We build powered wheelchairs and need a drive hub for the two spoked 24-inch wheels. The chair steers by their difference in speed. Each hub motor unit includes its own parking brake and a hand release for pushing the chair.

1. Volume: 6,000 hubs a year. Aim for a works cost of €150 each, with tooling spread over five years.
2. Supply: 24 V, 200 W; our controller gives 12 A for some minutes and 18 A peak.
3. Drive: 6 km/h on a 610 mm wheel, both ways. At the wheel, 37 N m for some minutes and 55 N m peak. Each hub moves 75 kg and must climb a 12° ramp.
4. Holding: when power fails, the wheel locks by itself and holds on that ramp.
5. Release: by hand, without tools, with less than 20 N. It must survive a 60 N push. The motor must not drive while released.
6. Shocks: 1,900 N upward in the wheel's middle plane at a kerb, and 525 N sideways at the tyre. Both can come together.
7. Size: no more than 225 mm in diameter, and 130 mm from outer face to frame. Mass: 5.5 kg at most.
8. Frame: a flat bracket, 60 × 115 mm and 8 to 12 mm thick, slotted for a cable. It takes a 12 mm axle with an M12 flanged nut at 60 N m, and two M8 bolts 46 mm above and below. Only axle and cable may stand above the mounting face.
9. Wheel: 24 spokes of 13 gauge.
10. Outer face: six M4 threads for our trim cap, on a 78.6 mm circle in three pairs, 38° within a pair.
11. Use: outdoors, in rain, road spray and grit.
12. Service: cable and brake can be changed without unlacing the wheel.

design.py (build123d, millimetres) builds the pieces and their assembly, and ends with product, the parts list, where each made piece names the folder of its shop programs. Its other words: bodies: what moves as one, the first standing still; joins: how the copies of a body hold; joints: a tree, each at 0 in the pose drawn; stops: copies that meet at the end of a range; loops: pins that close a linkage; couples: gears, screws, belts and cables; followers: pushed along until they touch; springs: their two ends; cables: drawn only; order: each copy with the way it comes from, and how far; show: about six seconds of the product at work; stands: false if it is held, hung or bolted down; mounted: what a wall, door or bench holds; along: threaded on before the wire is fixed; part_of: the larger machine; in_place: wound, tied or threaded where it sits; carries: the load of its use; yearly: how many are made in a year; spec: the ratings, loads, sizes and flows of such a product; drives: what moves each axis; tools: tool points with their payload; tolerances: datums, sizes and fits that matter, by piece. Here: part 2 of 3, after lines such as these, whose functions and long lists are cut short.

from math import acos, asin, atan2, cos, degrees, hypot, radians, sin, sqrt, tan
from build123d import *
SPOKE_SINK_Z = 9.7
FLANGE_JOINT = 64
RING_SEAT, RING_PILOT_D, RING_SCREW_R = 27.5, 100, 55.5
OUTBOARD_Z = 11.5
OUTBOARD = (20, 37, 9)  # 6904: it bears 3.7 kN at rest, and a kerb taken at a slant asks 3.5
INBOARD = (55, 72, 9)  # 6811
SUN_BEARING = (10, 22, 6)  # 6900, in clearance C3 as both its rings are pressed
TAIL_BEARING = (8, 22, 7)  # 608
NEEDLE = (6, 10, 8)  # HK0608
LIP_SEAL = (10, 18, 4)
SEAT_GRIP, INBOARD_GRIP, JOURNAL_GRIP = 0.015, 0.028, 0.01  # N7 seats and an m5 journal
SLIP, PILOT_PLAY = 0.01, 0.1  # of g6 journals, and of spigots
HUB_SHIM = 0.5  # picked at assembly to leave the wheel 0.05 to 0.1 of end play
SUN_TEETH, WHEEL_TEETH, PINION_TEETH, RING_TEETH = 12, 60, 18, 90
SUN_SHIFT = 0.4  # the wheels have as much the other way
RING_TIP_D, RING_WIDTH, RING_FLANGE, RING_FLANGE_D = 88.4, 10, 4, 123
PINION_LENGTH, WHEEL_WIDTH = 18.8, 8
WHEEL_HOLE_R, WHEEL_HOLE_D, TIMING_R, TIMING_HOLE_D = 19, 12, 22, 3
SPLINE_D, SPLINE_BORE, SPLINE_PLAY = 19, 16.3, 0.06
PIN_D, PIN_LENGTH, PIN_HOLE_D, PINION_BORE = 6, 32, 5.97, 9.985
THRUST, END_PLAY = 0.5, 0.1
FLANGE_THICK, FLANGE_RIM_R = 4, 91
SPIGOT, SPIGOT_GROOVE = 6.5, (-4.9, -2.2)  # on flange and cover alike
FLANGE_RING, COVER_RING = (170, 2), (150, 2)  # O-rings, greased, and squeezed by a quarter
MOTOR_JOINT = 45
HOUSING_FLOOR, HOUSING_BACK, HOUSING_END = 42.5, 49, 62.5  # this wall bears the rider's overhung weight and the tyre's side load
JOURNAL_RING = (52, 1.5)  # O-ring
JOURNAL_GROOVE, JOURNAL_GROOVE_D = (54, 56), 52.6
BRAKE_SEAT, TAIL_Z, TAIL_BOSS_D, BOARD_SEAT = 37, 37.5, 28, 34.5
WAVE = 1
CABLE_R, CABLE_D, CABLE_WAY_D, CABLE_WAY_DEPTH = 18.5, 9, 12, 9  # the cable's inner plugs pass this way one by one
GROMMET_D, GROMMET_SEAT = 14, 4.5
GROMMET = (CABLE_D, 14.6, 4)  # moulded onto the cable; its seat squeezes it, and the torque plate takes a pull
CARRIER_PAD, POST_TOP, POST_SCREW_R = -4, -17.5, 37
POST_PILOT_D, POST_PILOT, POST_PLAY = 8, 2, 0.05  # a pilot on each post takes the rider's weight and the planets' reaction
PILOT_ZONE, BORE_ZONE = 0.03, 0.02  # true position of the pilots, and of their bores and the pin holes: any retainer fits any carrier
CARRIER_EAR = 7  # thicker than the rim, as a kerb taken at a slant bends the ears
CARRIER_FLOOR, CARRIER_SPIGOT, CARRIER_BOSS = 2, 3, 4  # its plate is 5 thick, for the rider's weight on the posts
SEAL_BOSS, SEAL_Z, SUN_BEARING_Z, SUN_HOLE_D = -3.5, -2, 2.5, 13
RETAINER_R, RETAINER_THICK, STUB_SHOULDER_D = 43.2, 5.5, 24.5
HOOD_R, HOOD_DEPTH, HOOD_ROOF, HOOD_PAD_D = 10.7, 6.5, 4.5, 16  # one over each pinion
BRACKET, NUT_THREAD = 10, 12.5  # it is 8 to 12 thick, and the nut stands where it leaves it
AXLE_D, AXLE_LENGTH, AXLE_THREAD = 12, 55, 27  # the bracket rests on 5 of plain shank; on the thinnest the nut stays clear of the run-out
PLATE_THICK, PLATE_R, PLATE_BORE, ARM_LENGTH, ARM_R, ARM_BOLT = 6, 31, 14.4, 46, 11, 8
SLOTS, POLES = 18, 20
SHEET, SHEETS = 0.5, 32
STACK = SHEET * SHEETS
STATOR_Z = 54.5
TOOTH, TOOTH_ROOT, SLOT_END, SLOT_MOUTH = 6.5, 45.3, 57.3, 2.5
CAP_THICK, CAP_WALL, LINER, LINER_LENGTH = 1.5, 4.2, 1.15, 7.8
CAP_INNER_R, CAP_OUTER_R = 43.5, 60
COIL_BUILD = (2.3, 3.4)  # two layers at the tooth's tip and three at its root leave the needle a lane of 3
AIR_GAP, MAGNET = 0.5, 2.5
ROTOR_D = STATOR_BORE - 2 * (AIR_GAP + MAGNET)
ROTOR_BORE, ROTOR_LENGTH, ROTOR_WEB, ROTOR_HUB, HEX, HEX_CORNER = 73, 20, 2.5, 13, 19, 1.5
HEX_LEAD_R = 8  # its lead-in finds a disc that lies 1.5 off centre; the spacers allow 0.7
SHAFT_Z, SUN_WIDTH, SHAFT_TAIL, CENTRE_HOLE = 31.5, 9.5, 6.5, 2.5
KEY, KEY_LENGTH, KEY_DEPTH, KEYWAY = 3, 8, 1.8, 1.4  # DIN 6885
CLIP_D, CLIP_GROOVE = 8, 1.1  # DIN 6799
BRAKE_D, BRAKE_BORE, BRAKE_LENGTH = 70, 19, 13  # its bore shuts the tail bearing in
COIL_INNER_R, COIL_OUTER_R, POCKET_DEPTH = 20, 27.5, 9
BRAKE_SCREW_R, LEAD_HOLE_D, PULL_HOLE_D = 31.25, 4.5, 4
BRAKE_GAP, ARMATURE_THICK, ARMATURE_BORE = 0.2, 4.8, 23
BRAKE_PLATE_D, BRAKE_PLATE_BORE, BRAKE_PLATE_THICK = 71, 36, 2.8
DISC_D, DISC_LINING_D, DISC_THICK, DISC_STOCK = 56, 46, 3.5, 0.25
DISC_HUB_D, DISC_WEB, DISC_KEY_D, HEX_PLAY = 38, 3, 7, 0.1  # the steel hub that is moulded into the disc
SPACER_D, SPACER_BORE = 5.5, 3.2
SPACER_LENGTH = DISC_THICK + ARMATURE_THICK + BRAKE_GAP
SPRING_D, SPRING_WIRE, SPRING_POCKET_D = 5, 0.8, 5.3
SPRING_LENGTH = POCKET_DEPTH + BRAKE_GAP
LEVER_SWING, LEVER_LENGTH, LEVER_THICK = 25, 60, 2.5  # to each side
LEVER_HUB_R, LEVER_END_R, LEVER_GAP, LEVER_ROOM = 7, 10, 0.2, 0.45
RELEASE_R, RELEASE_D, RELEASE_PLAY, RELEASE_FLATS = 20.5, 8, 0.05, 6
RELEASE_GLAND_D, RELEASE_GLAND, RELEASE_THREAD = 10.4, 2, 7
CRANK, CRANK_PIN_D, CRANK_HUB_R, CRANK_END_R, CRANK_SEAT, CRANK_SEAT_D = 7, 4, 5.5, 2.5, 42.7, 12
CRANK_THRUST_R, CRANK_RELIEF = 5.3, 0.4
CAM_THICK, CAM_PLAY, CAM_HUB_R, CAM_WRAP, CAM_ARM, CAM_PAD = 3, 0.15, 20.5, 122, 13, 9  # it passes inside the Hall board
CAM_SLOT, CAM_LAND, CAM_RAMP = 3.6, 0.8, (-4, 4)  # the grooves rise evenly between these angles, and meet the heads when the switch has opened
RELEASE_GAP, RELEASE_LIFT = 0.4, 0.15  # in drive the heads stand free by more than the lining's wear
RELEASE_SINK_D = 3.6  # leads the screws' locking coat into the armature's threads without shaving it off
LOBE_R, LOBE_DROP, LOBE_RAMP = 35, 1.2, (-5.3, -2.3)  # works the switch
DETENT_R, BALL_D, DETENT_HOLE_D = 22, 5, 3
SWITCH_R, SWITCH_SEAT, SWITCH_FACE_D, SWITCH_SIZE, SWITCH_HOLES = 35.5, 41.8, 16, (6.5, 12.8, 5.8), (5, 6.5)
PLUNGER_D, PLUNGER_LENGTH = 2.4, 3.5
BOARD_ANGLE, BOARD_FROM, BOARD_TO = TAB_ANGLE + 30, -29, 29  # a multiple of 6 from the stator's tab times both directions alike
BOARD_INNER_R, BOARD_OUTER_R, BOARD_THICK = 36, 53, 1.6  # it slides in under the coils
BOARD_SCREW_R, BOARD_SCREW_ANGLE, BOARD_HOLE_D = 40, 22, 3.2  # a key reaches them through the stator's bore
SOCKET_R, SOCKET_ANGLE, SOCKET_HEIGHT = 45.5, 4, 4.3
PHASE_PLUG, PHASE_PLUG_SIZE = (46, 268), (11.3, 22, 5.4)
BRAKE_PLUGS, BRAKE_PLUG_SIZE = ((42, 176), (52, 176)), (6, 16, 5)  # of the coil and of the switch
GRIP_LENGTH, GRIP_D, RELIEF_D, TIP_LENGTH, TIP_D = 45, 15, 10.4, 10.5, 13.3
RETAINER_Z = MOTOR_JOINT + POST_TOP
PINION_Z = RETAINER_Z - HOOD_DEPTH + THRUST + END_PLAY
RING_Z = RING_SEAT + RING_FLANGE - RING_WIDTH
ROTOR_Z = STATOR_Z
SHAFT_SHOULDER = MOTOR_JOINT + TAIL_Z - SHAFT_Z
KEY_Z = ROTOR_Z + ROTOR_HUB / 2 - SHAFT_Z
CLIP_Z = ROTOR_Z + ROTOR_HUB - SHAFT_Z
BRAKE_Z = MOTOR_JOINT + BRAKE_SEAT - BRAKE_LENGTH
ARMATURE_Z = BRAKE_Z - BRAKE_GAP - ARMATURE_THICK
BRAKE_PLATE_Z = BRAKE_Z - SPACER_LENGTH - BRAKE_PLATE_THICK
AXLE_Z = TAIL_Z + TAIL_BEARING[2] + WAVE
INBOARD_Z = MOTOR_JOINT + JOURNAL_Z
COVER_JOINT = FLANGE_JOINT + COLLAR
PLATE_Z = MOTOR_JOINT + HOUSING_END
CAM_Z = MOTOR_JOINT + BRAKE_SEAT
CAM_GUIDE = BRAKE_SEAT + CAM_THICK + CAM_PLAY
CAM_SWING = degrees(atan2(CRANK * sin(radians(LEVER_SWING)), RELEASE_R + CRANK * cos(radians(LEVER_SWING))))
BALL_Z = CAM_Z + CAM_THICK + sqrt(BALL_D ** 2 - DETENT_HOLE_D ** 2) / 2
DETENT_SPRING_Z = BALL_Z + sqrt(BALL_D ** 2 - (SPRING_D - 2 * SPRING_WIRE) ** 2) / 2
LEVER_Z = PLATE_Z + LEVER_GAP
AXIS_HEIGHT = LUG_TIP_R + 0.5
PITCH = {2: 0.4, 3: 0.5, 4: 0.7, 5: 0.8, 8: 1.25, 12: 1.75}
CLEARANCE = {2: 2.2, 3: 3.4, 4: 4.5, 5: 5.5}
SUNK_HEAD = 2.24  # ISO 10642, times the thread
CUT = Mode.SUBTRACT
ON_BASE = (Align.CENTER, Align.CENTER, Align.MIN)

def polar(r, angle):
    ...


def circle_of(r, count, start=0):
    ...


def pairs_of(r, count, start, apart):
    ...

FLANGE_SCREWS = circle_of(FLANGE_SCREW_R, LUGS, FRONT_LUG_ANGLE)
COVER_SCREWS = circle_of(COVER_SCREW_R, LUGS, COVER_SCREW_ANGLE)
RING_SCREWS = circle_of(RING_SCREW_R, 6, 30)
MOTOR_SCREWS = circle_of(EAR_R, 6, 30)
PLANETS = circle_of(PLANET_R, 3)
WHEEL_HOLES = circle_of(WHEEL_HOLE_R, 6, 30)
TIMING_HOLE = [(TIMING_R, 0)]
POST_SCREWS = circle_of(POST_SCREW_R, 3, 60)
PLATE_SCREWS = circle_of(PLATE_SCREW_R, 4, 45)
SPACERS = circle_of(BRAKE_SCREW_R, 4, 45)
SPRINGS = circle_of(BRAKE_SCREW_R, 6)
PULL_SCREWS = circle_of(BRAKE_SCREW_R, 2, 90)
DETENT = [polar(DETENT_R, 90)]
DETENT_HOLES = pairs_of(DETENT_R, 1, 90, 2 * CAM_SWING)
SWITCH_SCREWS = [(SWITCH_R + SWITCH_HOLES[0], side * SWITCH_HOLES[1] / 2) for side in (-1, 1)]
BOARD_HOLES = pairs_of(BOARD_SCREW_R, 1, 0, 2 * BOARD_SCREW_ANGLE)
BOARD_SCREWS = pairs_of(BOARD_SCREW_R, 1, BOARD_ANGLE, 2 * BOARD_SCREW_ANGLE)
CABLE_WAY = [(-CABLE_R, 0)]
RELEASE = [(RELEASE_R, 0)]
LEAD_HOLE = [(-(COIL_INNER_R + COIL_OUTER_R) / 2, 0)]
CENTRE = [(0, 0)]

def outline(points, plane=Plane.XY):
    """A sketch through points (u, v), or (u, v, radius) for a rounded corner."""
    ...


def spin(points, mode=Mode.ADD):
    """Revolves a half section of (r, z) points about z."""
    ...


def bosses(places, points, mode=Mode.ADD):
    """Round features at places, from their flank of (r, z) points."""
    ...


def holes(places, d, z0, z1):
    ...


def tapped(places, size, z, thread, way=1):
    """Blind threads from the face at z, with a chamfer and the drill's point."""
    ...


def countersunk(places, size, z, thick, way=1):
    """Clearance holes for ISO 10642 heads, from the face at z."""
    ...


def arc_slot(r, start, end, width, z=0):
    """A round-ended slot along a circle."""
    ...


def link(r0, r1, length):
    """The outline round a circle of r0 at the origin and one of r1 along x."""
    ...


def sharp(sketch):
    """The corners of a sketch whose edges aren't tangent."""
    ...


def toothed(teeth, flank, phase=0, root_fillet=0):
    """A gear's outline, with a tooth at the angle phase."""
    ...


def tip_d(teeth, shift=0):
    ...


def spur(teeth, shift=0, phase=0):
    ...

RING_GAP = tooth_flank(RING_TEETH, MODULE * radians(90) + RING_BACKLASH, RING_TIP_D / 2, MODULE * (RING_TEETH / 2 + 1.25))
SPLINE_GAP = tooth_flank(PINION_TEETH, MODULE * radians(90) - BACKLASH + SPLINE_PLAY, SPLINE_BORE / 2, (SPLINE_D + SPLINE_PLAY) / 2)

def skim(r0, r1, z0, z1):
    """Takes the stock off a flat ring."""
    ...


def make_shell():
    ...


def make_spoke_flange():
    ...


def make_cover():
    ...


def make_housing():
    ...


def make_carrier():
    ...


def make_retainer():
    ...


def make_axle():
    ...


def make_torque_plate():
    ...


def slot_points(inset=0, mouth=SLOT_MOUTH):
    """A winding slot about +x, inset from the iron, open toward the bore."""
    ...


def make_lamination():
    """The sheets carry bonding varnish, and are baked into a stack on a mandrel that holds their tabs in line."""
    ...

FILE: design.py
def make_insulator():
    """An end cap of the stack: it lines half of each slot, and its walls keep the coils on the teeth."""
    top, wide = CAP_THICK + CAP_WALL, SLOT_MOUTH + 0.6
    with BuildPart(mode=Mode.PRIVATE) as liner:
        loft([outline(slot_points(inset)[1:-1], Plane.XY.offset(z)) for inset, z in ((0.11, -LINER_LENGTH), (0.02, 0))], ruled=True)
    with BuildPart(mode=Mode.PRIVATE) as room:
        loft([outline(slot_points(inset, mouth), Plane.XY.offset(z)) for inset, mouth, z in ((LINER - 0.1, wide + 0.2, -LINER_LENGTH - 0.1), (LINER, wide, CAP_THICK))], ruled=True)
    with BuildPart(mode=Mode.PRIVATE) as horn:
        with BuildSketch(Plane.XY.offset(CAP_THICK)):
            with Locations((TOOTH_ROOT, 0)):
                RectangleRounded(1.4, TOOTH + 1.6, 0.4)
        extrude(amount=CAP_WALL - 0.6, taper=1.5)
    with BuildPart() as cap:
        spin([(CAP_INNER_R, 0), (CAP_OUTER_R, 0), (CAP_OUTER_R, CAP_THICK), (CAP_OUTER_R - 0.1, top), (CAP_OUTER_R - 1.2, top), (CAP_OUTER_R - 1.3, CAP_THICK), (CAP_INNER_R, CAP_THICK)])
        with PolarLocations(0, SLOTS, 180 / SLOTS):
            add(liner.part)
            add(room.part, mode=CUT)
        with PolarLocations(0, SLOTS):
            add(horn.part)
    return cap.part


def make_coil():
    """20 turns of 1.06 wire (8 + 8 + 4) round one tooth, which points along x."""
    width, length = TOOTH + 2 * LINER, STACK + 2 * CAP_THICK
    inner, outer = TOOTH_ROOT + LINER + 0.2, SLOT_END - LINER - 0.1
    with BuildPart() as coil:
        for x, build in zip((inner, outer), COIL_BUILD):
            with BuildSketch(Plane.YZ.offset(x)):
                RectangleRounded(width + 2 * build, length + 2 * build, build + 0.5)
        loft(ruled=True)
        with BuildSketch(Plane.YZ.offset(inner)):
            Rectangle(width, length)
        extrude(amount=outer - inner, mode=CUT)
    return coil.part


def make_rotor():
    """A steel cup round the brake; the hexagon on its hub drives the friction disc."""
    r, bore = ROTOR_D / 2, SUN_BEARING[0] / 2
    with BuildPart() as rotor:
        spin([(0, 0), (r - 0.3, 0), (r, 0.3), (r, ROTOR_LENGTH), (ROTOR_BORE / 2, ROTOR_LENGTH), (ROTOR_BORE / 2, ROTOR_WEB), (0, ROTOR_WEB)])
        with BuildSketch() as hub:
            RegularPolygon(HEX / 2, 6, major_radius=False)
            fillet(hub.vertices(), HEX_CORNER)
        extrude(amount=ROTOR_HUB)
        spin([(HEX_LEAD_R - 1, ROTOR_HUB + 1), (HEX_LEAD_R + 4, ROTOR_HUB + 1), (HEX_LEAD_R + 4, ROTOR_HUB - 4)], CUT)
        bosses(CENTRE, [(bore + 1, -0.5), (bore, 0.5), (bore, ROTOR_HUB + 1)], CUT)
        Box(bore + KEYWAY, KEY, ROTOR_HUB, align=(Align.MIN, Align.CENTER, Align.MIN), mode=CUT)
    return rotor.part


def make_magnet():
    r = ROTOR_D / 2
    with BuildPart() as magnet:
        revolve(outline([(r + 0.03, 0), (r + MAGNET, 0), (r + MAGNET, ROTOR_LENGTH), (r + 0.03, ROTOR_LENGTH)], Plane.XZ), Axis.Z, 0.85 * 360 / POLES)
    return magnet.part


JOURNAL_D, SHAFT_D, TAIL_D = SUN_BEARING[0] + JOURNAL_GRIP, SUN_BEARING[0] - 0.02, TAIL_BEARING[0] - SLIP
JOURNAL_END = MOTOR_JOINT + SUN_BEARING_Z + SUN_BEARING[2] - SHAFT_Z


def make_sun_shaft():
    r, tail, tip, end = SHAFT_D / 2, TAIL_D / 2, tip_d(SUN_TEETH, SUN_SHIFT) / 2, SHAFT_SHOULDER + SHAFT_TAIL
    with BuildPart() as shaft:
        extrude(spur(SUN_TEETH, SUN_SHIFT), SUN_WIDTH)
        spin([(tip - 1.5, -1), (tip + 1, 1.5), (tip + 1, -1)], CUT)
        bosses(CENTRE, [(JOURNAL_D / 2, SUN_WIDTH), (JOURNAL_D / 2, JOURNAL_END), (r, JOURNAL_END + 0.5), (r, CLIP_Z), (CLIP_D / 2, CLIP_Z), (CLIP_D / 2, CLIP_Z + CLIP_GROOVE), (r, CLIP_Z + CLIP_GROOVE),
                        (r, SHAFT_SHOULDER - 0.3), (r - 0.3, SHAFT_SHOULDER), (tail, SHAFT_SHOULDER), (tail, end - 0.6), (tail - 0.6, end)])
        bosses(CENTRE, [(0, end - CENTRE_HOLE), ((CENTRE_HOLE + 1) * tan(radians(30)), end + 1)], CUT)
        with BuildSketch(Plane.YZ.offset(SUN_BEARING[0] / 2 - KEY_DEPTH)):
            with Locations((0, KEY_Z)):
                SlotOverall(KEY_LENGTH, KEY, rotation=90)
        extrude(amount=KEY, mode=CUT)
    return shaft.part


def make_hall_board():
    with BuildPart() as board:
        revolve(outline([(BOARD_INNER_R, 0), (BOARD_OUTER_R, 0), (BOARD_OUTER_R, BOARD_THICK), (BOARD_INNER_R, BOARD_THICK)], Plane.XZ.rotated((0, 0, BOARD_FROM))), Axis.Z, BOARD_TO - BOARD_FROM)
        holes(BOARD_HOLES, BOARD_HOLE_D, -1, BOARD_THICK + 1)
    return board.part


# ---------------------------------------------------------------- gears


def make_pinion():
    """Its teeth run its whole length: turned down to a shoulder, they are the wheel's spline."""
    tip, bore = tip_d(PINION_TEETH) / 2, PINION_BORE / 2
    with BuildPart() as pinion:
        extrude(spur(PINION_TEETH), PINION_LENGTH)
        spin([(tip - 1.5, -1), (tip + 1, 1.5), (tip + 1, -1)], CUT)
        skim(SPLINE_D / 2, tip + 1, PINION_LENGTH - WHEEL_WIDTH, PINION_LENGTH + 1)
        bosses(CENTRE, [(bore + 0.9, -0.5), (bore, 0.4), (bore, PINION_LENGTH - 0.4), (bore + 0.9, PINION_LENGTH + 0.5)], CUT)
    return pinion.part


def make_planet_wheel():
    """Steel, because the brake holds the chair through its teeth. The small hole is the timing mark: it points away from the sun."""
    with BuildPart() as wheel:
        extrude(spur(WHEEL_TEETH, -SUN_SHIFT, 180 / WHEEL_TEETH), WHEEL_WIDTH)
        extrude(toothed(PINION_TEETH, SPLINE_GAP), WHEEL_WIDTH, mode=CUT)
        bosses(CENTRE, [(SPLINE_BORE / 2 + 1, -0.5), (SPLINE_BORE / 2 - 0.5, 1)], CUT)
        holes(WHEEL_HOLES, WHEEL_HOLE_D, -1, WHEEL_WIDTH + 1)
        holes(TIMING_HOLE, TIMING_HOLE_D, -1, WHEEL_WIDTH + 1)
    return wheel.part


RING_HUB_R = (RING_PILOT_D - PILOT_PLAY) / 2
RING_FLANK = [(RING_HUB_R - 0.5, 0), (RING_HUB_R, 0.5), (RING_HUB_R, RING_WIDTH - RING_FLANGE),
              (RING_FLANGE_D / 2, RING_WIDTH - RING_FLANGE), (RING_FLANGE_D / 2, RING_WIDTH)]


def make_ring_gear():
    with BuildPart() as ring:
        bosses(CENTRE, RING_FLANK)
        extrude(toothed(RING_TEETH, RING_GAP), RING_WIDTH, mode=CUT)
        bosses(CENTRE, [(RING_TIP_D / 2 - 1, RING_WIDTH - 1.6), (RING_TIP_D / 2 + 1.6, RING_WIDTH + 1)], CUT)
        countersunk(RING_SCREWS, 4, RING_WIDTH, RING_FLANGE, -1)
    return ring.part


# ---------------------------------------------------------------- brake


def make_brake_body():
    r = BRAKE_D / 2
    with BuildPart() as body:
        spin([(BRAKE_BORE / 2, 0), (r, 0), (r, BRAKE_LENGTH - 0.5), (r - 0.5, BRAKE_LENGTH), (BRAKE_BORE / 2, BRAKE_LENGTH)])
        skim(COIL_INNER_R, COIL_OUTER_R, -1, POCKET_DEPTH)
        holes(SPRINGS, SPRING_POCKET_D, -1, POCKET_DEPTH)
        holes(SPACERS, CLEARANCE[3], -1, BRAKE_LENGTH + 1)
        holes(PULL_SCREWS, PULL_HOLE_D, -1, BRAKE_LENGTH + 1)
        holes(LEAD_HOLE, LEAD_HOLE_D, 0, BRAKE_LENGTH + 1)
    return body.part


def armature_blank():
    """Four notches slide on the spacers and take the braking torque."""
    with BuildSketch() as blank:
        Circle(BRAKE_D / 2)
        with PolarLocations(BRAKE_SCREW_R + 5, 4, 45):
            SlotCenterToCenter(10, SPACER_D + 0.4, mode=CUT)
        fillet([v for v in blank.vertices() if abs(Vector(v).length - BRAKE_D / 2) < 0.01 and abs(v.Y) > 1], 2)
    return blank.sketch


def make_armature():
    with BuildPart() as armature:
        extrude(armature_blank(), ARMATURE_THICK)
        holes(CENTRE, ARMATURE_BORE, -1, ARMATURE_THICK + 1)
        holes(PULL_SCREWS, 3, -1, ARMATURE_THICK + 1)
        bosses(PULL_SCREWS, [(RELEASE_SINK_D / 2 - 1, ARMATURE_THICK - 1), (RELEASE_SINK_D / 2 + 1, ARMATURE_THICK + 1)], CUT)
    return armature.part


def make_brake_plate():
    with BuildPart() as plate:
        Cylinder(BRAKE_PLATE_D / 2, BRAKE_PLATE_THICK, align=ON_BASE)
        holes(CENTRE, BRAKE_PLATE_BORE, -1, BRAKE_PLATE_THICK + 1)
        countersunk(SPACERS, 3, 0, BRAKE_PLATE_THICK)
    return plate.part


def disc_hub_blank():
    """Six notches key it into the disc."""
    with BuildSketch() as blank:
        Circle(DISC_HUB_D / 2)
        with PolarLocations(DISC_HUB_D / 2, 6, 30):
            Circle(DISC_KEY_D / 2, mode=CUT)
        fillet(sharp(blank.sketch_local), 1.5)
    return blank.sketch


def make_disc_hub():
    with BuildPart() as hub:
        with BuildSketch():
            add(disc_hub_blank())
            RegularPolygon((HEX + HEX_PLAY) / 2, 6, major_radius=False, mode=CUT)
        extrude(amount=DISC_WEB / 2, both=True)
    return hub.part


def moulded_disc():
    """The lining stands proud of its web and of the hub."""
    r, lining, half, web = DISC_D / 2, DISC_LINING_D / 2, DISC_THICK / 2 + DISC_STOCK, DISC_WEB / 2
    with BuildPart() as disc:
        spin([(0, -web), (lining - 0.6, -web), (lining, -half), (r - 0.05, -half), (r, 0), (r - 0.05, half), (lining, half), (lining - 0.6, web), (0, web)])
        extrude(disc_hub_blank(), half, both=True, mode=CUT)
    return disc.part


def make_friction_disc():
    with BuildPart() as disc:
        add(moulded_disc())
        for way in (-1, 1):
            skim(0, DISC_D, way * DISC_THICK / 2, way * DISC_THICK)
    return disc.part


def make_ring(bore, outside, length):
    with BuildPart() as ring:
        with BuildSketch():
            Circle(outside / 2)
            Circle(bore / 2, mode=CUT)
        extrude(amount=length)
    return ring.part


def make_spacer():
    return make_ring(SPACER_BORE, SPACER_D, SPACER_LENGTH)


def make_brake_spring():
    return make_ring(SPRING_D - 2 * SPRING_WIRE, SPRING_D, SPRING_LENGTH)


# ---------------------------------------------------------------- freewheel


def cam_blank():
    """A ring that is open toward the cable, with an arm to each release screw and one to the crank and the switch."""
    low, (top, foot), side = LOBE_R - LOBE_DROP, LOBE_RAMP, CAM_SWING + 4.5
    hub = (TAIL_BOSS_D + CAM_PLAY) / 2
    with BuildSketch() as blank:
        add(arc_slot((hub + CAM_HUB_R) / 2, -CAM_WRAP + 10, CAM_WRAP - 10, CAM_HUB_R - hub))
        for angle in (-90, 90):
            with PolarLocations((CAM_HUB_R - 3 + BRAKE_SCREW_R) / 2, 1, angle):
                Rectangle(BRAKE_SCREW_R - CAM_HUB_R + 3, CAM_ARM)
            add(arc_slot(BRAKE_SCREW_R, angle - CAM_REACH, angle + CAM_REACH, CAM_PAD))
        with BuildLine():
            Polyline(polar(LOBE_R, -side), (CAM_HUB_R - 3, -CAM_ARM / 2), (CAM_HUB_R - 3, CAM_ARM / 2), polar(low, side))
            CenterArc((0, 0), low, foot, side - foot)
            Line(polar(low, foot), polar(LOBE_R, top))
            CenterArc((0, 0), LOBE_R, -side, side + top)
        make_face()
        fillet(sharp(blank.sketch_local), 1.2)
    return blank.sketch


CAM_REACH = CAM_SWING + 0.8

FREE_LAND = CAM_LAND + RELEASE_GAP + RELEASE_LIFT
CAM_GROOVE = [(-CAM_REACH, CAM_LAND), (CAM_RAMP[0], CAM_LAND), (CAM_RAMP[1], FREE_LAND), (CAM_REACH, FREE_LAND)]  # angles from drive to free, and the land there
CRANK_SLOT, CRANK_SLOT_D = (RELEASE_R + CRANK - 0.9, RELEASE_R + CRANK + 0.4), CRANK_PIN_D + CAM_PLAY


def groove_section(angle, z):
    """The countersink along one slot, at the height z; it narrows where it rises."""
    def flank(side, turn, land):
        return polar(BRAKE_SCREW_R + side * (CAM_SLOT / 2 + z - land), angle + turn)
    with BuildSketch(Plane.XY.offset(z)) as section:
        with BuildLine():
            for side, (turn, land) in ((-1, CAM_GROOVE[0]), (1, CAM_GROOVE[-1])):
                for (a, low), (b, high) in zip(CAM_GROOVE, CAM_GROOVE[1:]):
                    ThreePointArc(flank(side, a, low), flank(side, (a + b) / 2, (low + high) / 2), flank(side, b, high))
                TangentArc(flank(-1, turn, land), flank(1, turn, land), tangent=polar(side, angle + turn + 90))
        make_face()
    return section.sketch


def make_cam():
    """Each slot is countersunk along its length, and deeper at the drive end; a long ramp between the two keeps the side load on the screws low."""
    with BuildPart() as cam:
        with BuildSketch():
            add(cam_blank())
            with Locations((sum(CRANK_SLOT) / 2, 0)):
                SlotCenterToCenter(CRANK_SLOT[1] - CRANK_SLOT[0], CRANK_SLOT_D, mode=CUT)
            for angle in (-90, 90):
                add(arc_slot(BRAKE_SCREW_R, angle - CAM_REACH, angle + CAM_REACH, CAM_SLOT), mode=CUT)
        extrude(amount=CAM_THICK)
        for angle in (-90, 90):
            loft([groove_section(angle, z) for z in (0.3, CAM_THICK + 0.2)], ruled=True, mode=CUT)
        holes(DETENT_HOLES, DETENT_HOLE_D, -1, CAM_THICK + 1)
    return cam.part


CRANK_Z = CAM_GUIDE + 0.1 - CRANK_SEAT
CRANK_TIP = BRAKE_SEAT + 0.4 - CRANK_SEAT
LEVER_SHOULDER = HOUSING_END + LEVER_GAP - CRANK_SEAT
RELEASE_END = LEVER_SHOULDER + LEVER_THICK - 0.2


def make_release_shaft():
    """From its thrust face: the crank with its pin, the shaft, and two flats for the lever."""
    r, pin = (RELEASE_D - RELEASE_PLAY) / 2, CRANK_PIN_D / 2
    with BuildPart() as shaft:
        with BuildSketch(Plane.XY.offset(CRANK_Z)):
            add(link(CRANK_HUB_R, CRANK_END_R, CRANK))
        extrude(amount=-CRANK_Z - CRANK_RELIEF)
        bosses([(CRANK, 0)], [(pin - 0.5, CRANK_TIP), (pin, CRANK_TIP + 0.5), (pin, CRANK_Z)])
        bosses(CENTRE, [(CRANK_THRUST_R, -CRANK_RELIEF), (CRANK_THRUST_R, 0), (r, 0), (r, RELEASE_END - 0.4), (r - 0.4, RELEASE_END)])
        with Locations(*[(0, side * (RELEASE_FLATS / 2 + 2), LEVER_SHOULDER) for side in (-1, 1)]):
            Box(2 * RELEASE_D, 4, LEVER_THICK, align=ON_BASE, mode=CUT)
        tapped(CENTRE, 4, RELEASE_END, RELEASE_THREAD, -1)
    return shaft.part


def lever_hole():
    with BuildSketch() as hole:
        Circle(RELEASE_D / 2 + 0.1)
        Rectangle(2 * RELEASE_D, RELEASE_FLATS + 0.1, mode=Mode.INTERSECT)
        fillet(sharp(hole.sketch_local), 0.4)
    return hole.sketch


def make_lever():
    with BuildPart() as lever:
        with BuildSketch():
            add(link(LEVER_HUB_R, LEVER_END_R, LEVER_LENGTH))
            add(lever_hole(), mode=CUT)
        extrude(amount=LEVER_THICK)
    return lever.part


# ---------------------------------------------------------------- bought parts


def make_screw(size, length, head):
    """Socket screws, with a "cap", "button" or "sunk" head on z = 0."""
    r, key = size / 2, {"cap": {2: 1.5, 4: 3}, "button": {3: 2, 4: 2.5}, "sunk": {3: 2, 4: 2.5, 5: 3}}[head][size]
    wide = {"cap": 0.8 * size + 0.3, "button": 0.95 * size, "sunk": SUNK_HEAD * r}[head]
    flank = {"cap": [(r, 0), (wide, 0), (wide, 0.9 * size), (wide - 0.1 * size, size)],
             "button": [(r, 0), (wide, 0), (wide, 0.25), (0.75 * wide, 0.4 * size, 1.5), (0.8 * r, 0.55 * size)],
             "sunk": [(r, r - wide), (wide, 0)]}[head]
    with BuildPart() as screw:
        bosses(CENTRE, [(0.8 * r, -length), (r, 0.2 * r - length), *flank])
        with BuildSketch(Plane.XY.offset(flank[-1][1])):
            RegularPolygon(key / 2, 6, major_radius=False)
        extrude(amount=-0.4 * size, mode=CUT)
    return screw.part


def make_bearing(sizes):
    """The inner ring, and the outer ring with its balls and seals."""
    bore, outside, width = sizes[0] / 2, sizes[1] / 2, sizes[2]
    race = 0.32 * (outside - bore)
    with BuildPart() as inner:
        spin([(bore, 0, 0.3), (bore + race, 0), (bore + race, width), (bore, width, 0.3)])
    with BuildPart() as outer:
        side = [(bore + race + 0.1, 0.3), (outside - race, 0.3), (outside - race, 0), (outside, 0, 0.3)]
        spin(side + [(p[0], width - p[1], *p[2:]) for p in side[::-1]])
    return inner.part, outer.part


def make_o_ring(bore, cord):
    with BuildPart() as ring:
        Torus((bore + cord) / 2, cord / 2)
    return ring.part


def make_lip_seal():
    bore, outside, width = LIP_SEAL[0] / 2, LIP_SEAL[1] / 2, LIP_SEAL[2]
    with BuildPart() as seal:
        spin([(outside, 0), (outside, width), (bore + 0.4, width), (bore - 0.15, 1.2), (bore + 0.3, 0.4), (bore + 1.3, 0.4), (bore + 1.3, width - 1), (outside - 1, width - 1), (outside - 1, 0)])
    return seal.part


def make_pin():
    with BuildPart() as pin:
        Cylinder(PIN_D / 2, PIN_LENGTH, align=ON_BASE)
        chamfer(pin.edges().filter_by(GeomType.CIRCLE), 0.5)
    return pin.part


def make_key():
    with BuildPart() as key:
        with BuildSketch(Plane.YZ):
            SlotOverall(KEY_LENGTH, KEY, rotation=90)
        extrude(amount=KEY)
    return key.part


def make_clip():
    with BuildPart() as clip:
        with BuildSketch():
            Circle(8)
            Circle(CLIP_D / 2, mode=CUT)
            Rectangle(8, 0.85 * CLIP_D, align=(Align.MIN, Align.CENTER), mode=CUT)
        extrude(amount=1)
    return clip.part


def make_axle_nut():
    """DIN 6926 M12: flange, hexagon and nylon insert."""
    with BuildPart() as nut:
        with BuildSketch():
            RegularPolygon(9, 6, major_radius=False)
        extrude(amount=NUT_THREAD)
        bosses(CENTRE, [(10.5, 0), (10.5, NUT_THREAD - 1.2), (9, NUT_THREAD)], Mode.INTERSECT)
        bosses(CENTRE, [(13, 0), (13, 1.8), (8.5, 3.4), (8.5, 16.1, 1.2), (0, 16.1)])
        holes(CENTRE, AXLE_D, -1, 17)
    return nut.part


def make_hall_socket():
    """The keyed six-pole socket with its plug; the wires leave toward -y."""
    with BuildPart() as socket:
        Box(12, 5, SOCKET_HEIGHT, align=ON_BASE)
        with Locations((0, -3.4, 0.1)):
            Box(8.75, 2, SOCKET_HEIGHT - 0.2, align=ON_BASE)
    return socket.part


def make_inner_plug(width, length, height):
    """A plug in its socket, along y; one bevelled edge keys them."""
    half = width / 2
    with BuildPart() as plug:
        extrude(outline([(-half, 0, 1), (half, 0, 1), (half, height - 1.5), (half - 1.5, height), (-half, height, 1)], Plane.XZ), length / 2, both=True)
    return plug.part


def make_ball():
    with BuildPart() as ball:
        Sphere(BALL_D / 2)
    return ball.part


def make_switch():
    """Its plunger's face is at x = 0, and its two leads leave from the back."""
    deep, wide, thick = SWITCH_SIZE
    with BuildPart() as switch:
        Box(deep, wide, thick, align=(Align.MIN, Align.CENTER, Align.CENTER))
        Cylinder(PLUNGER_D / 2 + 0.05, 2 * PLUNGER_LENGTH, rotation=(0, 90, 0), mode=CUT)
        holes([(x - SWITCH_R, y) for x, y in SWITCH_SCREWS], CLEARANCE[2], -thick, thick)
    return switch.part


def make_plunger():
    with BuildPart() as plunger:
        bosses(CENTRE, [(0, 0), (PLUNGER_D / 2, 0, 1.1), (PLUNGER_D / 2, PLUNGER_LENGTH)])
    return plunger.part


def make_plug_grip():
    """The overmould, from the cable at z = 0: slotted strain relief, and a ribbed thumb grip on two sides."""
    r = RELIEF_D / 2
    with BuildPart() as grip:
        with BuildSketch(Plane.XZ):
            with BuildLine():
                Polyline((r, 11), (r, 2.4), (r + 0.3, 1.9), (r + 0.3, 0.7), (r - 0.3, 0), (CABLE_D / 2 - 0.2, 0), (CABLE_D / 2 - 0.2, 3), (0, 3),
                         (0, GRIP_LENGTH), (GRIP_D / 2 - 0.6, GRIP_LENGTH), (GRIP_D / 2, GRIP_LENGTH - 0.8))
                Spline((GRIP_D / 2, GRIP_LENGTH - 0.8), (GRIP_D / 2 - 0.05, 37), (GRIP_D / 2 - 0.6, 28), (r + 0.6, 18), (r, 11))
            make_face()
        revolve(axis=Axis.Z)
        for z in (3.4, 5.7, 8):
            with BuildSketch(Plane.XY.offset(z)):
                Circle(r + 1)
                Circle(r - 1, mode=CUT)
                Rectangle(1.4, 3 * r, rotation=90, mode=CUT)
            extrude(amount=1.1, mode=CUT)
        for k in range(5):
            z, top = 14.5 + 3.3 * k, r + 0.1 + 0.33 * k
            for side in (-1, 1):
                with Locations((0, side * (top + 1.6), z)):
                    Cylinder(2.2, GRIP_D, rotation=(0, 90, 0), mode=CUT)
    return grip.part


def make_plug_tip():
    """The keyed, fluted insert: three power contacts and eight for the sensors and the brake."""
    with BuildPart() as tip:
        bosses(CENTRE, [(TIP_D / 2, 0), (TIP_D / 2, TIP_LENGTH, 0.7), (0, TIP_LENGTH)])
        holes(circle_of(TIP_D / 2 + 0.35, 24), 1, -1, TIP_LENGTH + 1)
        holes(circle_of(3.4, 3, 90), 2.2, 2, TIP_LENGTH + 1)
        holes(pairs_of(4.2, 3, 30, 34) + circle_of(0.8, 2), 1, 3, TIP_LENGTH + 1)
        with Locations((0, TIP_D / 2, 1)):
            Box(1.8, 1.6, TIP_LENGTH, align=ON_BASE, mode=CUT)
    return tip.part


# ---------------------------------------------------------------- places

HUB = Location((0, 0, AXIS_HEIGHT), (-90, 0, 0))
OUT, IN = [0, -1, 0], [0, 1, 0]  # toward the closed face, and toward the frame
PLUG_BEARING, PLUG_DIP, PLUG_ROLL = 162, 7.5, -30
PLUG_TAIL = Vector(-99, 231, (GRIP_LENGTH + TIP_LENGTH - 0.7) * sin(radians(PLUG_DIP)) + TIP_D / 2 * cos(radians(PLUG_DIP)))
PLUG_WAY = Vector(*polar(cos(radians(PLUG_DIP)), PLUG_BEARING), -sin(radians(PLUG_DIP)))
PLUG = Plane(PLUG_TAIL, x_dir=Vector(0, 0, 1).cross(PLUG_WAY), z_dir=PLUG_WAY).location * Rot(0, 0, PLUG_ROLL)


def at(z, place=(0, 0), turn=0):
    return HUB * Location((*place, z), (0, 0, turn))


def flipped(z, place=(0, 0), turn=0):
    """The same, with the piece's z toward the closed face."""
    return at(z, place, turn) * Rot(180, 0, 0)


def point(place, z):
    return [place[0], z, AXIS_HEIGHT - place[1]]


def heading(angle, dz=0):
    return [cos(radians(angle)), dz, -sin(radians(angle))]


BOARD = flipped(MOTOR_JOINT + BOARD_SEAT, turn=BOARD_ANGLE)
FLOOR = MOTOR_JOINT + HOUSING_FLOOR
SWITCH_Z = MOTOR_JOINT + SWITCH_SEAT - SWITCH_SIZE[2] / 2
PULL_HEAD_Z = CAM_Z + CAM_LAND + RELEASE_GAP + (SUNK_HEAD * 3 - CAM_SLOT) / 2
NUT_Z = PLATE_Z + PLATE_THICK + BRACKET

if __name__ == "__main__":
    outboard, inboard, sun_bearing, tail_bearing = map(make_bearing, (OUTBOARD, INBOARD, SUN_BEARING, TAIL_BEARING))
    lamination, insulator, coil, magnet = make_lamination(), make_insulator(), make_coil(), make_magnet()
    pinion, planet_wheel, pin, spacer, spring = make_pinion(), make_planet_wheel(), make_pin(), make_spacer(), make_brake_spring()
    needle = make_ring(NEEDLE[0] + 0.04, NEEDLE[1] + 0.01, NEEDLE[2])  # a drawn cup is over size until it is pressed in
    pinion_washer, wheel_washer = make_ring(PIN_D + 0.1, 14, THRUST), make_ring(PIN_D + 0.1, 20, THRUST)
    cap_m4, sunk_m4, plate_screw = make_screw(4, 12, "cap"), make_screw(4, 12, "sunk"), make_screw(5, 14, "sunk")
    motor_screw = make_screw(4, 16, "cap")
    brake_screw, pull_screw, board_screw = make_screw(3, 30, "sunk"), make_screw(3, 20, "sunk"), make_screw(3, 6, "button")
    switch_screw, brake_plug = make_screw(2, 10, "cap"), make_inner_plug(*BRAKE_PLUG_SIZE)
    assembly = Compound(children=[
        at(MOTOR_JOINT) * make_housing(),  # Motor housing-1
        at(MOTOR_JOINT + AXLE_Z) * make_axle(),  # Axle-1
        at(PLATE_Z) * make_torque_plate(),  # Torque plate-1
        *[at(PLATE_Z + PLATE_THICK, p) * plate_screw for p in PLATE_SCREWS],  # Plate screw
        at(NUT_Z) * make_axle_nut(),  # Axle nut-1
        at(PLATE_Z - GROMMET_SEAT, CABLE_WAY[0]) * make_ring(*GROMMET),  # Grommet-1
        at(MOTOR_JOINT + sum(JOURNAL_GROOVE) / 2) * make_o_ring(*JOURNAL_RING),  # Journal O-ring-1
        at(INBOARD_Z) * inboard[0],  # Inboard bearing inner-1
        at(MOTOR_JOINT + AXLE_Z - WAVE) * make_ring(17.5, 21.5, WAVE),  # Wave washer-1
        at(MOTOR_JOINT + TAIL_Z) * tail_bearing[1],  # Tail bearing outer-1
        *[at(STATOR_Z + k * SHEET) * lamination for k in range(SHEETS)],  # Lamination
        flipped(STATOR_Z) * insulator,  # Insulator-1
        at(STATOR_Z + STACK) * insulator,  # Insulator-2
        *[at(STATOR_Z + STACK / 2, turn=360 * k / SLOTS) * coil for k in range(SLOTS)],  # Coil
        BOARD * make_hall_board(),  # Hall board-1
        BOARD * Rot(0, 0, SOCKET_ANGLE) * Pos(SOCKET_R, 0, -SOCKET_HEIGHT) * make_hall_socket(),  # Hall socket-1
        *[flipped(MOTOR_JOINT + BOARD_SEAT - BOARD_THICK, p) * board_screw for p in BOARD_SCREWS],  # Board screw
        flipped(FLOOR, polar(*PHASE_PLUG), PHASE_PLUG[1]) * make_inner_plug(*PHASE_PLUG_SIZE),  # Phase plug-1
        *[flipped(FLOOR, polar(*p), p[1]) * brake_plug for p in BRAKE_PLUGS],  # Brake plug
        at(BRAKE_Z) * make_brake_body(),  # Brake body-1
        at(BRAKE_Z + 0.5) * make_ring(2 * COIL_INNER_R + 0.2, 2 * COIL_OUTER_R - 0.2, POCKET_DEPTH - 0.5),  # Brake coil-1
        at(BRAKE_Z + POCKET_DEPTH, LEAD_HOLE[0]) * make_ring(3, LEAD_HOLE_D - 0.05, BRAKE_LENGTH - POCKET_DEPTH),  # Lead bush-1
        *[at(BRAKE_Z - BRAKE_GAP, p) * spring for p in SPRINGS],  # Brake spring
        *[at(BRAKE_Z - SPACER_LENGTH, p) * spacer for p in SPACERS],  # Spacer
        at(BRAKE_PLATE_Z) * make_brake_plate(),  # Brake plate-1
        *[flipped(BRAKE_PLATE_Z, p) * brake_screw for p in SPACERS],  # Brake plate screw
        at(ARMATURE_Z) * make_armature(),  # Armature-1
        *[at(PULL_HEAD_Z, p) * pull_screw for p in PULL_SCREWS],  # Release screw
        at(CAM_Z, turn=CAM_SWING) * make_cam(),  # Release cam-1
        at(MOTOR_JOINT + CRANK_SEAT, RELEASE[0], LEVER_SWING) * make_release_shaft(),  # Release shaft-1
        at(PLATE_Z - RELEASE_GLAND / 2, RELEASE[0]) * make_o_ring(RELEASE_D, 1.5),  # Release O-ring-1
        at(LEVER_Z, RELEASE[0], LEVER_SWING) * make_lever(),  # Release lever-1
        at(LEVER_Z + LEVER_THICK, RELEASE[0]) * make_screw(4, 6, "button"),  # Lever screw-1
        at(BALL_Z, DETENT[0]) * make_ball(),  # Detent ball-1
        at(DETENT_SPRING_Z, DETENT[0]) * spring,  # Detent spring-1
        at(SWITCH_Z, (SWITCH_R, 0)) * make_switch(),  # Release switch-1
        at(SWITCH_Z, (LOBE_R, 0)) * Rot(0, 90, 0) * make_plunger(),  # Switch plunger-1
        *[flipped(SWITCH_Z - SWITCH_SIZE[2] / 2, p) * switch_screw for p in SWITCH_SCREWS],  # Switch screw
        at(MOTOR_JOINT) * make_carrier(),  # Carrier-1
        *[flipped(MOTOR_JOINT - CARRIER_EAR, p) * motor_screw for p in MOTOR_SCREWS],  # Motor screw
        at(MOTOR_JOINT + SEAL_Z) * make_lip_seal(),  # Lip seal-1
        at(MOTOR_JOINT + SUN_BEARING_Z) * sun_bearing[1],  # Sun bearing outer-1
        *[at(MOTOR_JOINT + CARRIER_BOSS - PIN_LENGTH, p) * pin for p in PLANETS],  # Planet pin
        *[at(MOTOR_JOINT + CARRIER_PAD - THRUST, p) * wheel_washer for p in PLANETS],  # Wheel washer
        *[at(RETAINER_Z - HOOD_DEPTH, p) * pinion_washer for p in PLANETS],  # Pinion washer
        at(RETAINER_Z) * make_retainer(),  # Retainer-1
        *[flipped(RETAINER_Z - RETAINER_THICK, p) * cap_m4 for p in POST_SCREWS],  # Retainer screw
        at(OUTBOARD_Z + OUTBOARD[2]) * make_ring(OUTBOARD[0] + 0.1, 24, HUB_SHIM),  # Hub shim-1
        at(OUTBOARD_Z) * outboard[0],  # Outboard bearing inner-1
        at(SHAFT_Z) * make_sun_shaft(),  # Sun shaft-1
        at(MOTOR_JOINT + SUN_BEARING_Z) * sun_bearing[0],  # Sun bearing inner-1
        at(MOTOR_JOINT + TAIL_Z) * tail_bearing[0],  # Tail bearing inner-1
        at(ROTOR_Z - 1) * make_ring(10.1, 13, 1),  # Shim-1
        at(SHAFT_Z + KEY_Z, (SUN_BEARING[0] / 2 - KEY_DEPTH, 0)) * make_key(),  # Key-1
        at(ROTOR_Z) * make_rotor(),  # Rotor-1
        *[at(ROTOR_Z, turn=360 * k / POLES) * magnet for k in range(POLES)],  # Magnet
        at(SHAFT_Z + CLIP_Z, turn=180) * make_clip(),  # Rotor clip-1
        at(ARMATURE_Z - DISC_THICK / 2) * make_friction_disc(),  # Friction disc-1
        at(ARMATURE_Z - DISC_THICK / 2) * make_disc_hub(),  # Disc hub-1
        *[at(PINION_Z, p, 120 * k) * pinion for k, p in enumerate(PLANETS)],  # Pinion
        *[at(PINION_Z + PINION_LENGTH - WHEEL_WIDTH, p, 120 * k) * planet_wheel for k, p in enumerate(PLANETS)],  # Planet wheel
        *[at(PINION_Z + z, p) * needle for p in PLANETS for z in (0.4, PINION_LENGTH - NEEDLE[2] - 0.4)],  # Needle cup
        at(0) * make_shell(),  # Shell-1
        at(OUTBOARD_Z) * outboard[1],  # Outboard bearing outer-1
        at(RING_Z) * make_ring_gear(),  # Ring gear-1
        *[at(RING_Z + RING_WIDTH, p) * sunk_m4 for p in RING_SCREWS],  # Ring screw
        at(FLANGE_JOINT) * make_spoke_flange(),  # Spoke flange-1
        at(FLANGE_JOINT + sum(SPIGOT_GROOVE) / 2) * make_o_ring(*FLANGE_RING),  # Flange O-ring-1
        *[at(FLANGE_JOINT + FLANGE_THICK, p) * cap_m4 for p in FLANGE_SCREWS],  # Flange screw
        at(COVER_JOINT) * make_cover(),  # Cover-1
        at(COVER_JOINT + sum(SPIGOT_GROOVE) / 2) * make_o_ring(*COVER_RING),  # Cover O-ring-1
        at(INBOARD_Z) * inboard[1],  # Inboard bearing outer-1
        *[at(COVER_JOINT + FLANGE_THICK, p) * cap_m4 for p in COVER_SCREWS],  # Cover screw
        PLUG * make_plug_grip(),  # Plug grip-1
        PLUG * Pos(0, 0, GRIP_LENGTH) * make_plug_tip(),  # Plug tip-1
    ])


# ---------------------------------------------------------------- product


def copies(name, count, first=1):
    return [f"{name}-{k}" for k in range(first, first + count)]


def put(names, way, travel):
    return {"put": [names] if isinstance(names, str) else names, "from": way, "travel": travel}


def made(folder, material, finish, **more):
    return {"folder": folder, "material": material, "finish": finish, **more}


def bought(name, finish, material, **more):
    return {"bought": name, "finish": finish, "material": material, **more}


def hinge(name, place, z, **more):
    return {"name": name, "type": "hinge", "on": "core", "moves": name, "at": point(place, z), "axis": IN, **more}


def located(places, z, d, fit, zone):
    return [{"at": [x, y, z], "d": d, "size": fit, "position": zone} for x, y in places]


def pilots_and_pins(face, pilot, pin_z, pin_d):
    """Carrier and retainer are each gauged from the face where they meet and from two of the pin holes."""
    return {"datums": [[*polar(POST_SCREW_R - POST_PILOT_D / 2 - 1, 60), face], *[[x + pin_d / 2, y, pin_z] for x, y in PLANETS[:2]]],
            "features": located(POST_SCREWS, face - POST_PILOT / 2, *pilot) + located(PLANETS, pin_z, pin_d, "H7", BORE_ZONE)}


def core(place, z, way):
    return ["core", point(place, z), way]


SHEATH_END = PLATE_Z - 8
LOW, HIGH = CAM_Z + 1.7, FLOOR - 1  # the two levels at which leads pass between brake and floor
COIL_BACK = STATOR_Z + STACK + CAP_THICK + 2.9
TROUGH_R, TROUGH_FRONT, TROUGH_BACK = CAP_OUTER_R - 2.3, STATOR_Z - CAP_THICK, STATOR_Z + STACK + CAP_THICK
PHASE_COILS = (140, 200, 220)  # each phase has three coils side by side, and three more opposite, in parallel
STAR_COILS = (80, 100, 160, 260, 280, 340)  # where these six paths end
SOCKET_MOUTH = (BOARD * Rot(0, 0, SOCKET_ANGLE) * Pos(SOCKET_R, -4.4, -SOCKET_HEIGHT / 2)).position


def lead(d, finish, *points):
    return {"d": d, "finish": finish, "through": list(points)}


def around(r, angles, z, way=1):
    """Points along a circle."""
    return [core(polar(r, a), z, heading(a + 90 * way)) for a in angles]


def fan_out(start, way, d, z):
    """From the sheath's end down its pocket, and round a bend to lie behind the brake."""
    bend = 3.3 * d
    dx, dy = polar(bend, way)
    return [core(start, SHEATH_END, OUT), core(start, z + bend, OUT), core((start[0] + dx, start[1] + dy), z, heading(way))]


def pole(plug, size, across, end, way):
    """Where a lead meets an inner plug: end and way are +1 toward the greater angle."""
    (r, angle), (x, y) = plug, polar(end * size[1] / 2, plug[1] + 90)
    u, v = polar(r + across, angle)
    return core((u + x, v + y), FLOOR - size[2] / 2, heading(angle + 90 * way))


def phase_leads(k, start, way, finish):
    """From the cable round the brake's pad to the phase plug, and on along the coils' backs to the phase's first coil."""
    across, r, coil = 3.5 * (k - 1), PHASE_PLUG[0] + 3.5 * (k - 1), PHASE_COILS[k] + 180
    return [lead(2.4, finish, *fan_out(start, way, 2.4, LOW), *around(r, [way + 24], LOW), pole(PHASE_PLUG, PHASE_PLUG_SIZE, across, -1, 1)),
            lead(2.4, finish, pole(PHASE_PLUG, PHASE_PLUG_SIZE, across, 1, 1), *around(r + 4, range(303, coil - 5, 22), COIL_BACK + 4),
                 core(polar(r + 4.5, coil), COIL_BACK + 0.6, heading(coil + 90, -0.5)))]


def crossover(first, last, z):
    """Winding wire from coil to coil, in the trough behind an insulator's outer wall."""
    step = 360 // SLOTS
    return lead(1.1, "copper", core(polar(TROUGH_R - 1.2, first), z, heading(first + 75)), *around(TROUGH_R, range(first + step // 2, last, step), z),
                core(polar(TROUGH_R - 1.2, last), z, heading(last + 105)))


def brake_pole(plug, side, end, way):
    return pole(BRAKE_PLUGS[plug], BRAKE_PLUG_SIZE, 1.25 * side, end, way)


def coil_lead(side, finish):
    """Out of the brake's back, and round to its plug."""
    x, y = LEAD_HOLE[0][0] - 0.7 * side, -0.3 * side
    return lead(1.2, finish, core((x, y), BRAKE_Z + POCKET_DEPTH, IN), core((x, y), CAM_Z + 0.3, IN), core((x - 2, y + 3.8), HIGH, heading(120)),
                core(polar(36, 151 - 2 * side), HIGH - 0.5, heading(160)), brake_pole(0, side, -1, 1))


def switch_lead(side, finish):
    """From its plug along the cup's wall, under the Hall board, to the switch."""
    r = 56 + 0.7 * side
    return lead(1.2, finish, brake_pole(1, side, -1, -1), *around(r, range(150, 15, -22), SWITCH_Z, -1),
                core((SWITCH_R + SWITCH_SIZE[0], -1.5 * side), SWITCH_Z, heading(180)))


STEEL, CAST, BLACK = "steel", "aluminium", "#2b2d2a paint"
WHEEL_MIDDLE = point(CENTRE[0], (SPOKE_SINK_Z + FLANGE_JOINT) / 2)
TYRE_R = 305
CRANK_PIN = (RELEASE_R + polar(CRANK, LEVER_SWING)[0], polar(CRANK, LEVER_SWING)[1])
SWITCH = "sealed long-stroke microswitch 12.8 x 6.5 x 5.8 with leads, normally open, 30 V 3 A, 120 C"

product = {
    "name": "Geared wheelchair hub motor, 24 V 200 W, with brake and freewheel lever",
    "yearly": 6000,
    "pieces": {
        "Shell": made("shell", "aluminium A380", BLACK),
        "Spoke flange": made("spoke_flange", "aluminium A380", BLACK),
        "Cover": made("cover", "aluminium A380", BLACK),
        "Motor housing": made("motor_housing", "aluminium A380", CAST),
        "Carrier": made("carrier", "aluminium A380", CAST),
        "Retainer": made("retainer", "aluminium A380", CAST),
        "Axle": made("axle", "alloy steel 42CrMo4", "zinc steel",
                     threads=[{"male": True, "d": AXLE_D, "pitch": PITCH[AXLE_D], "from": [0, 0, AXLE_LENGTH], "to": [0, 0, AXLE_LENGTH - AXLE_THREAD]}]),
        "Torque plate": made("torque_plate", "structural steel S355", "zinc steel"),
        "Lamination": made("lamination", "electrical steel M400-50A", STEEL),
        "Insulator": made("insulator", "PA6-GF30", "#e6e0cc plastic"),
        "Rotor": made("rotor", "mild steel S235", "zinc steel"),
        "Sun shaft": made("sun_shaft", "case-hardening steel 16MnCr5", STEEL),
        "Hall board": made("hall_board", "FR4", "green plastic"),
        "Pinion": made("pinion", "case-hardening steel 16MnCr5", STEEL),
        "Planet wheel": made("planet_wheel", "alloy steel 42CrMo4", STEEL),
        "Ring gear": made("ring_gear", "alloy steel 42CrMo4", STEEL),
        "Brake body": made("brake_body", "mild steel S235", "zinc steel"),
        "Armature": made("armature", "structural steel S355", "blackened steel"),
        "Brake plate": made("brake_plate", "steel DC01", "blackened steel"),
        "Friction disc": made("friction_disc", "bakelite", "#5a4a38 plastic"),
        "Spacer": made("spacer", "free-cutting steel 11SMnPb30", "zinc steel"),
        "Brake spring": made("brake_spring", "spring steel", STEEL),
        "Disc hub": made("disc_hub", "steel C45", "blackened steel"),
        "Release cam": made("release_cam", "case-hardening steel 16MnCr5", "blackened steel"),
        "Release shaft": made("release_shaft", "stainless steel 303", STEEL,
                              threads=[{"male": False, "d": 4, "pitch": PITCH[4], "from": [0, 0, RELEASE_END], "to": [0, 0, RELEASE_END - RELEASE_THREAD]}]),
        "Release lever": made("release_lever", "structural steel S355", "#c0281e paint"),
        "Detent spring": made("brake_spring", "spring steel", STEEL),
        "Detent ball": {"bought": "BALL 5"},
        "Release switch": bought(SWITCH, "black plastic", "PBT-GF30", grams=1.5),
        "Switch plunger": bought(SWITCH, "white plastic", "acetal (POM)", grams=0.02),
        "Coil": bought("enamelled copper wire 1.06, motor winding of 20 turns, 24 V", "copper", "copper", grams=10.3),
        "Brake coil": bought("enamelled copper wire 0.3, brake coil of 500 turns, 18 ohm, 24 V to pull in, 10 V 5.5 W to hold", "copper", "copper", grams=47),
        "Magnet": bought("NdFeB N42SH arc magnet R42.5 x 2.5 x 20", "nickel", "steel", grams=4.1),
        # All four ball bearings are sealed and greased for life.
        "Outboard bearing inner": bought("ball bearing 6904-2RS 20 x 37 x 9", STEEL, "steel", grams=13),
        "Outboard bearing outer": bought("ball bearing 6904-2RS 20 x 37 x 9", STEEL, "steel", grams=24),
        "Inboard bearing inner": bought("ball bearing 6811-2RS C3 55 x 72 x 9", STEEL, "steel", grams=33),
        "Inboard bearing outer": bought("ball bearing 6811-2RS C3 55 x 72 x 9", STEEL, "steel", grams=50),
        "Sun bearing inner": bought("ball bearing 6900-2RS C3 10 x 22 x 6", STEEL, "steel"),
        "Sun bearing outer": bought("ball bearing 6900-2RS C3 10 x 22 x 6", STEEL, "steel"),
        "Tail bearing inner": {"bought": "BEARING 608"},
        "Tail bearing outer": {"bought": "BEARING 608"},
        "Needle cup": bought("needle bearing HK0608, packed with the gear grease", STEEL, "steel", grams=2.1),
        "Planet pin": bought("hardened and ground dowel pin 6 h6 x 32", STEEL, "steel", grams=7),
        "Pinion washer": bought("hardened thrust washer 6 x 14 x 0.5", STEEL, "steel", grams=0.5),
        "Wheel washer": bought("hardened thrust washer 6 x 20 x 0.5", STEEL, "steel", grams=1.1),
        "Hub shim": bought("shim ring 20 x 24 x 0.5", STEEL, "steel", grams=0.5),
        "Shim": bought("shim ring 10 x 13 x 1", STEEL, "steel", grams=0.4),
        "Wave washer": bought("wave spring washer for a 608 bearing, 0.25 thick, 1.7 free", "blackened steel", "spring steel", grams=0.3),
        "Key": bought("parallel key DIN 6885 A 3 x 3 x 8", STEEL, "steel", grams=0.5),
        "Rotor clip": {"bought": "DIN6799 8"},

        "Lip seal": bought("radial shaft seal 10 x 18 x 4 NBR", "black rubber", "rubber NBR", grams=1.5),
        "Flange O-ring": {"bought": "ORING 170x2", "material": "rubber NBR"},
        "Cover O-ring": {"bought": "ORING 150x2", "material": "rubber NBR"},
        "Journal O-ring": {"bought": "ORING 52x1.5", "material": "rubber NBR"},
        "Release O-ring": {"bought": "ORING 8x1.5", "material": "rubber NBR"},
        "Grommet": bought("strain-relief grommet 9 x 14.6 x 4, moulded onto the cable", "black rubber", "TPU", grams=0.5),
        "Lead bush": bought("nylon insulating bush 3 x 4.5 x 4", "white plastic", "PA6", grams=0.03),
        "Hall socket": bought("JST GH 6-pole socket SM06B-GHS-TB with plug", "white plastic", "PA6", grams=0.4),
        "Phase plug": bought("keyed 3-pole plug and socket MR30, 15 A, 30 A peak", "yellow plastic", "PA6", grams=3),
        "Brake plug": bought("keyed 2-pole wire-to-wire plug and socket, 3 A", "white plastic", "PA6", grams=0.6),
        "Plug grip": bought("overmoulded 11-pole motor plug, 24 V 20 A", "#2b2d2a plastic", "PVC", grams=12),
        "Plug tip": bought("overmoulded 11-pole motor plug, 24 V 20 A", "#77787c plastic", "PA6", grams=5),
        # The two release screws carry no preload, so they come with a dry locking coat, which can't run into the air gap; all others take medium threadlocker.
        "Flange screw": {"bought": "ISO4762 M4x12"},
        "Cover screw": {"bought": "ISO4762 M4x12"},
        "Motor screw": {"bought": "ISO4762 M4x16"},
        "Release screw": {"bought": "ISO10642 M3x20 with pre-applied thread lock (DIN 267-27 adhesive patch at the tip, high strength, to 150 C)"},
        "Lever screw": {"bought": "ISO7380 M4x6"},
        "Switch screw": {"bought": "ISO4762 M2x10"},
        "Ring screw": {"bought": "ISO10642 M4x12"},
        "Retainer screw": {"bought": "ISO4762 M4x12"},
        "Plate screw": {"bought": "ISO10642 M5x14"},
        "Brake plate screw": {"bought": "ISO10642 M3x30"},
        "Board screw": {"bought": "ISO7380 M3x6"},
        "Axle nut": bought("flanged nylon-insert nut DIN 6926 M12, class 10", "zinc steel", "steel", grams=24,
                           threads=[{"male": False, "d": AXLE_D, "pitch": PITCH[AXLE_D], "from": [0, 0, 0], "to": [0, 0, NUT_THREAD]}]),
    },
    "bodies": {
        "core": ["Motor housing-1"],
        "wheel": ["Shell-1", "Spoke flange-1", "Cover-1", "Ring gear-1", "Outboard bearing outer-1", "Inboard bearing outer-1", "Flange O-ring-1", "Cover O-ring-1",
                  *copies("Ring screw", 6), *copies("Flange screw", 6), *copies("Cover screw", 6)],
        "rotor": ["Sun shaft-1", "Rotor-1", "Key-1", "Shim-1", "Rotor clip-1", "Friction disc-1", "Disc hub-1", "Sun bearing inner-1", "Tail bearing inner-1", *copies("Magnet", POLES)],
        **{f"planet {k}": [f"Pinion-{k}", f"Planet wheel-{k}", *copies("Needle cup", 2, 2 * k - 1)] for k in (1, 2, 3)},
        "brake": ["Armature-1", *copies("Release screw", 2)],
        "release": ["Release shaft-1", "Release lever-1", "Lever screw-1"],
        "cam": ["Release cam-1"],
        "detent": ["Detent ball-1"],
        "switch": ["Switch plunger-1"],
    },
    # The inner rings of both hub bearings and of the tail bearing slide on, so that hub and motor open without a puller.
    "joins": [
        ["Axle-1", "Motor housing-1", "press"],
        # These three rings go in with retaining compound, as the aluminium outgrows their fits when it is hot
        ["Inboard bearing outer-1", "Cover-1", "press"],
        ["Outboard bearing outer-1", "Shell-1", "press"],
        ["Sun bearing outer-1", "Carrier-1", "press"],
        ["Sun bearing inner-1", "Sun shaft-1", "press"],
        ["Lip seal-1", "Carrier-1", "press"],
        ["Brake coil-1", "Brake body-1", "glue"],
        ["Lead bush-1", "Brake body-1", "glue"],
        ["Hall socket-1", "Hall board-1", "solder"],
        ["Friction disc-1", "Disc hub-1", "overmould"],
        *[[name, "Motor housing-1", "glue"] for name in ("Phase plug-1", *copies("Brake plug", 2))],  # bedded in silicone with their leads' slack, clear of the rotor
        *[[name, "Motor housing-1", "press"] for name in copies("Lamination", SHEETS)],  # shrunk in with retaining compound, which holds the stack when the housing is hot
        *[[name, cap, "tie"] for name in copies("Coil", SLOTS) for cap in copies("Insulator", 2)],
        *[[name, "Rotor-1", "glue"] for name in copies("Magnet", POLES)],
        *[[name, "Carrier-1", "press"] for name in copies("Planet pin", 3)],
        *[[f"Planet wheel-{k}", f"Pinion-{k}", "glue"] for k in (1, 2, 3)],  # in a timing jig; the spline takes the torque, shoulder and washer shut the wheel in
        *[[f"Needle cup-{k}", f"Pinion-{(k + 1) // 2}", "press"] for k in range(1, 7)],
    ],
    "joints": [
        hinge("wheel", CENTRE[0], FLANGE_JOINT, after={"brake": BRAKE_GAP}),
        hinge("rotor", CENTRE[0], ROTOR_Z),
        *[hinge(f"planet {k + 1}", p, PINION_Z + PINION_LENGTH / 2) for k, p in enumerate(PLANETS)],
        {"name": "brake", "type": "slide", "on": "core", "moves": "brake", "at": point(CENTRE[0], ARMATURE_Z), "axis": IN, "range": [0, BRAKE_GAP]},
        hinge("release", RELEASE[0], LEVER_Z, axis=OUT, range=[0, 2 * LEVER_SWING], holds_by=["Detent ball-1", "Release cam-1"]),
        hinge("cam", CENTRE[0], CAM_Z + CAM_THICK / 2, axis=OUT),
        {"name": "detent", "type": "slide", "on": "core", "moves": "detent", "at": point(DETENT[0], BALL_Z), "axis": IN, "range": [0, 0.6]},
        {"name": "switch", "type": "slide", "on": "core", "moves": "switch", "at": point((SWITCH_R, 0), SWITCH_Z), "axis": heading(180), "range": [0, LOBE_DROP]},
    ],
    "stops": [{"joint": "brake", "at": 0, "between": ["Armature-1", "Friction disc-1"]}, {"joint": "brake", "at": BRAKE_GAP, "between": ["Armature-1", "Brake body-1"]},
              *[{"joint": "release", "at": end, "between": ["Release lever-1", "Torque plate-1"]} for end in (0, 2 * LEVER_SWING)]],
    "loops": [{"between": ["cam", "release"], "type": "slot", "at": point(CRANK_PIN, CAM_Z + CAM_THICK / 2), "axis": IN, "along": heading(CAM_SWING)}],
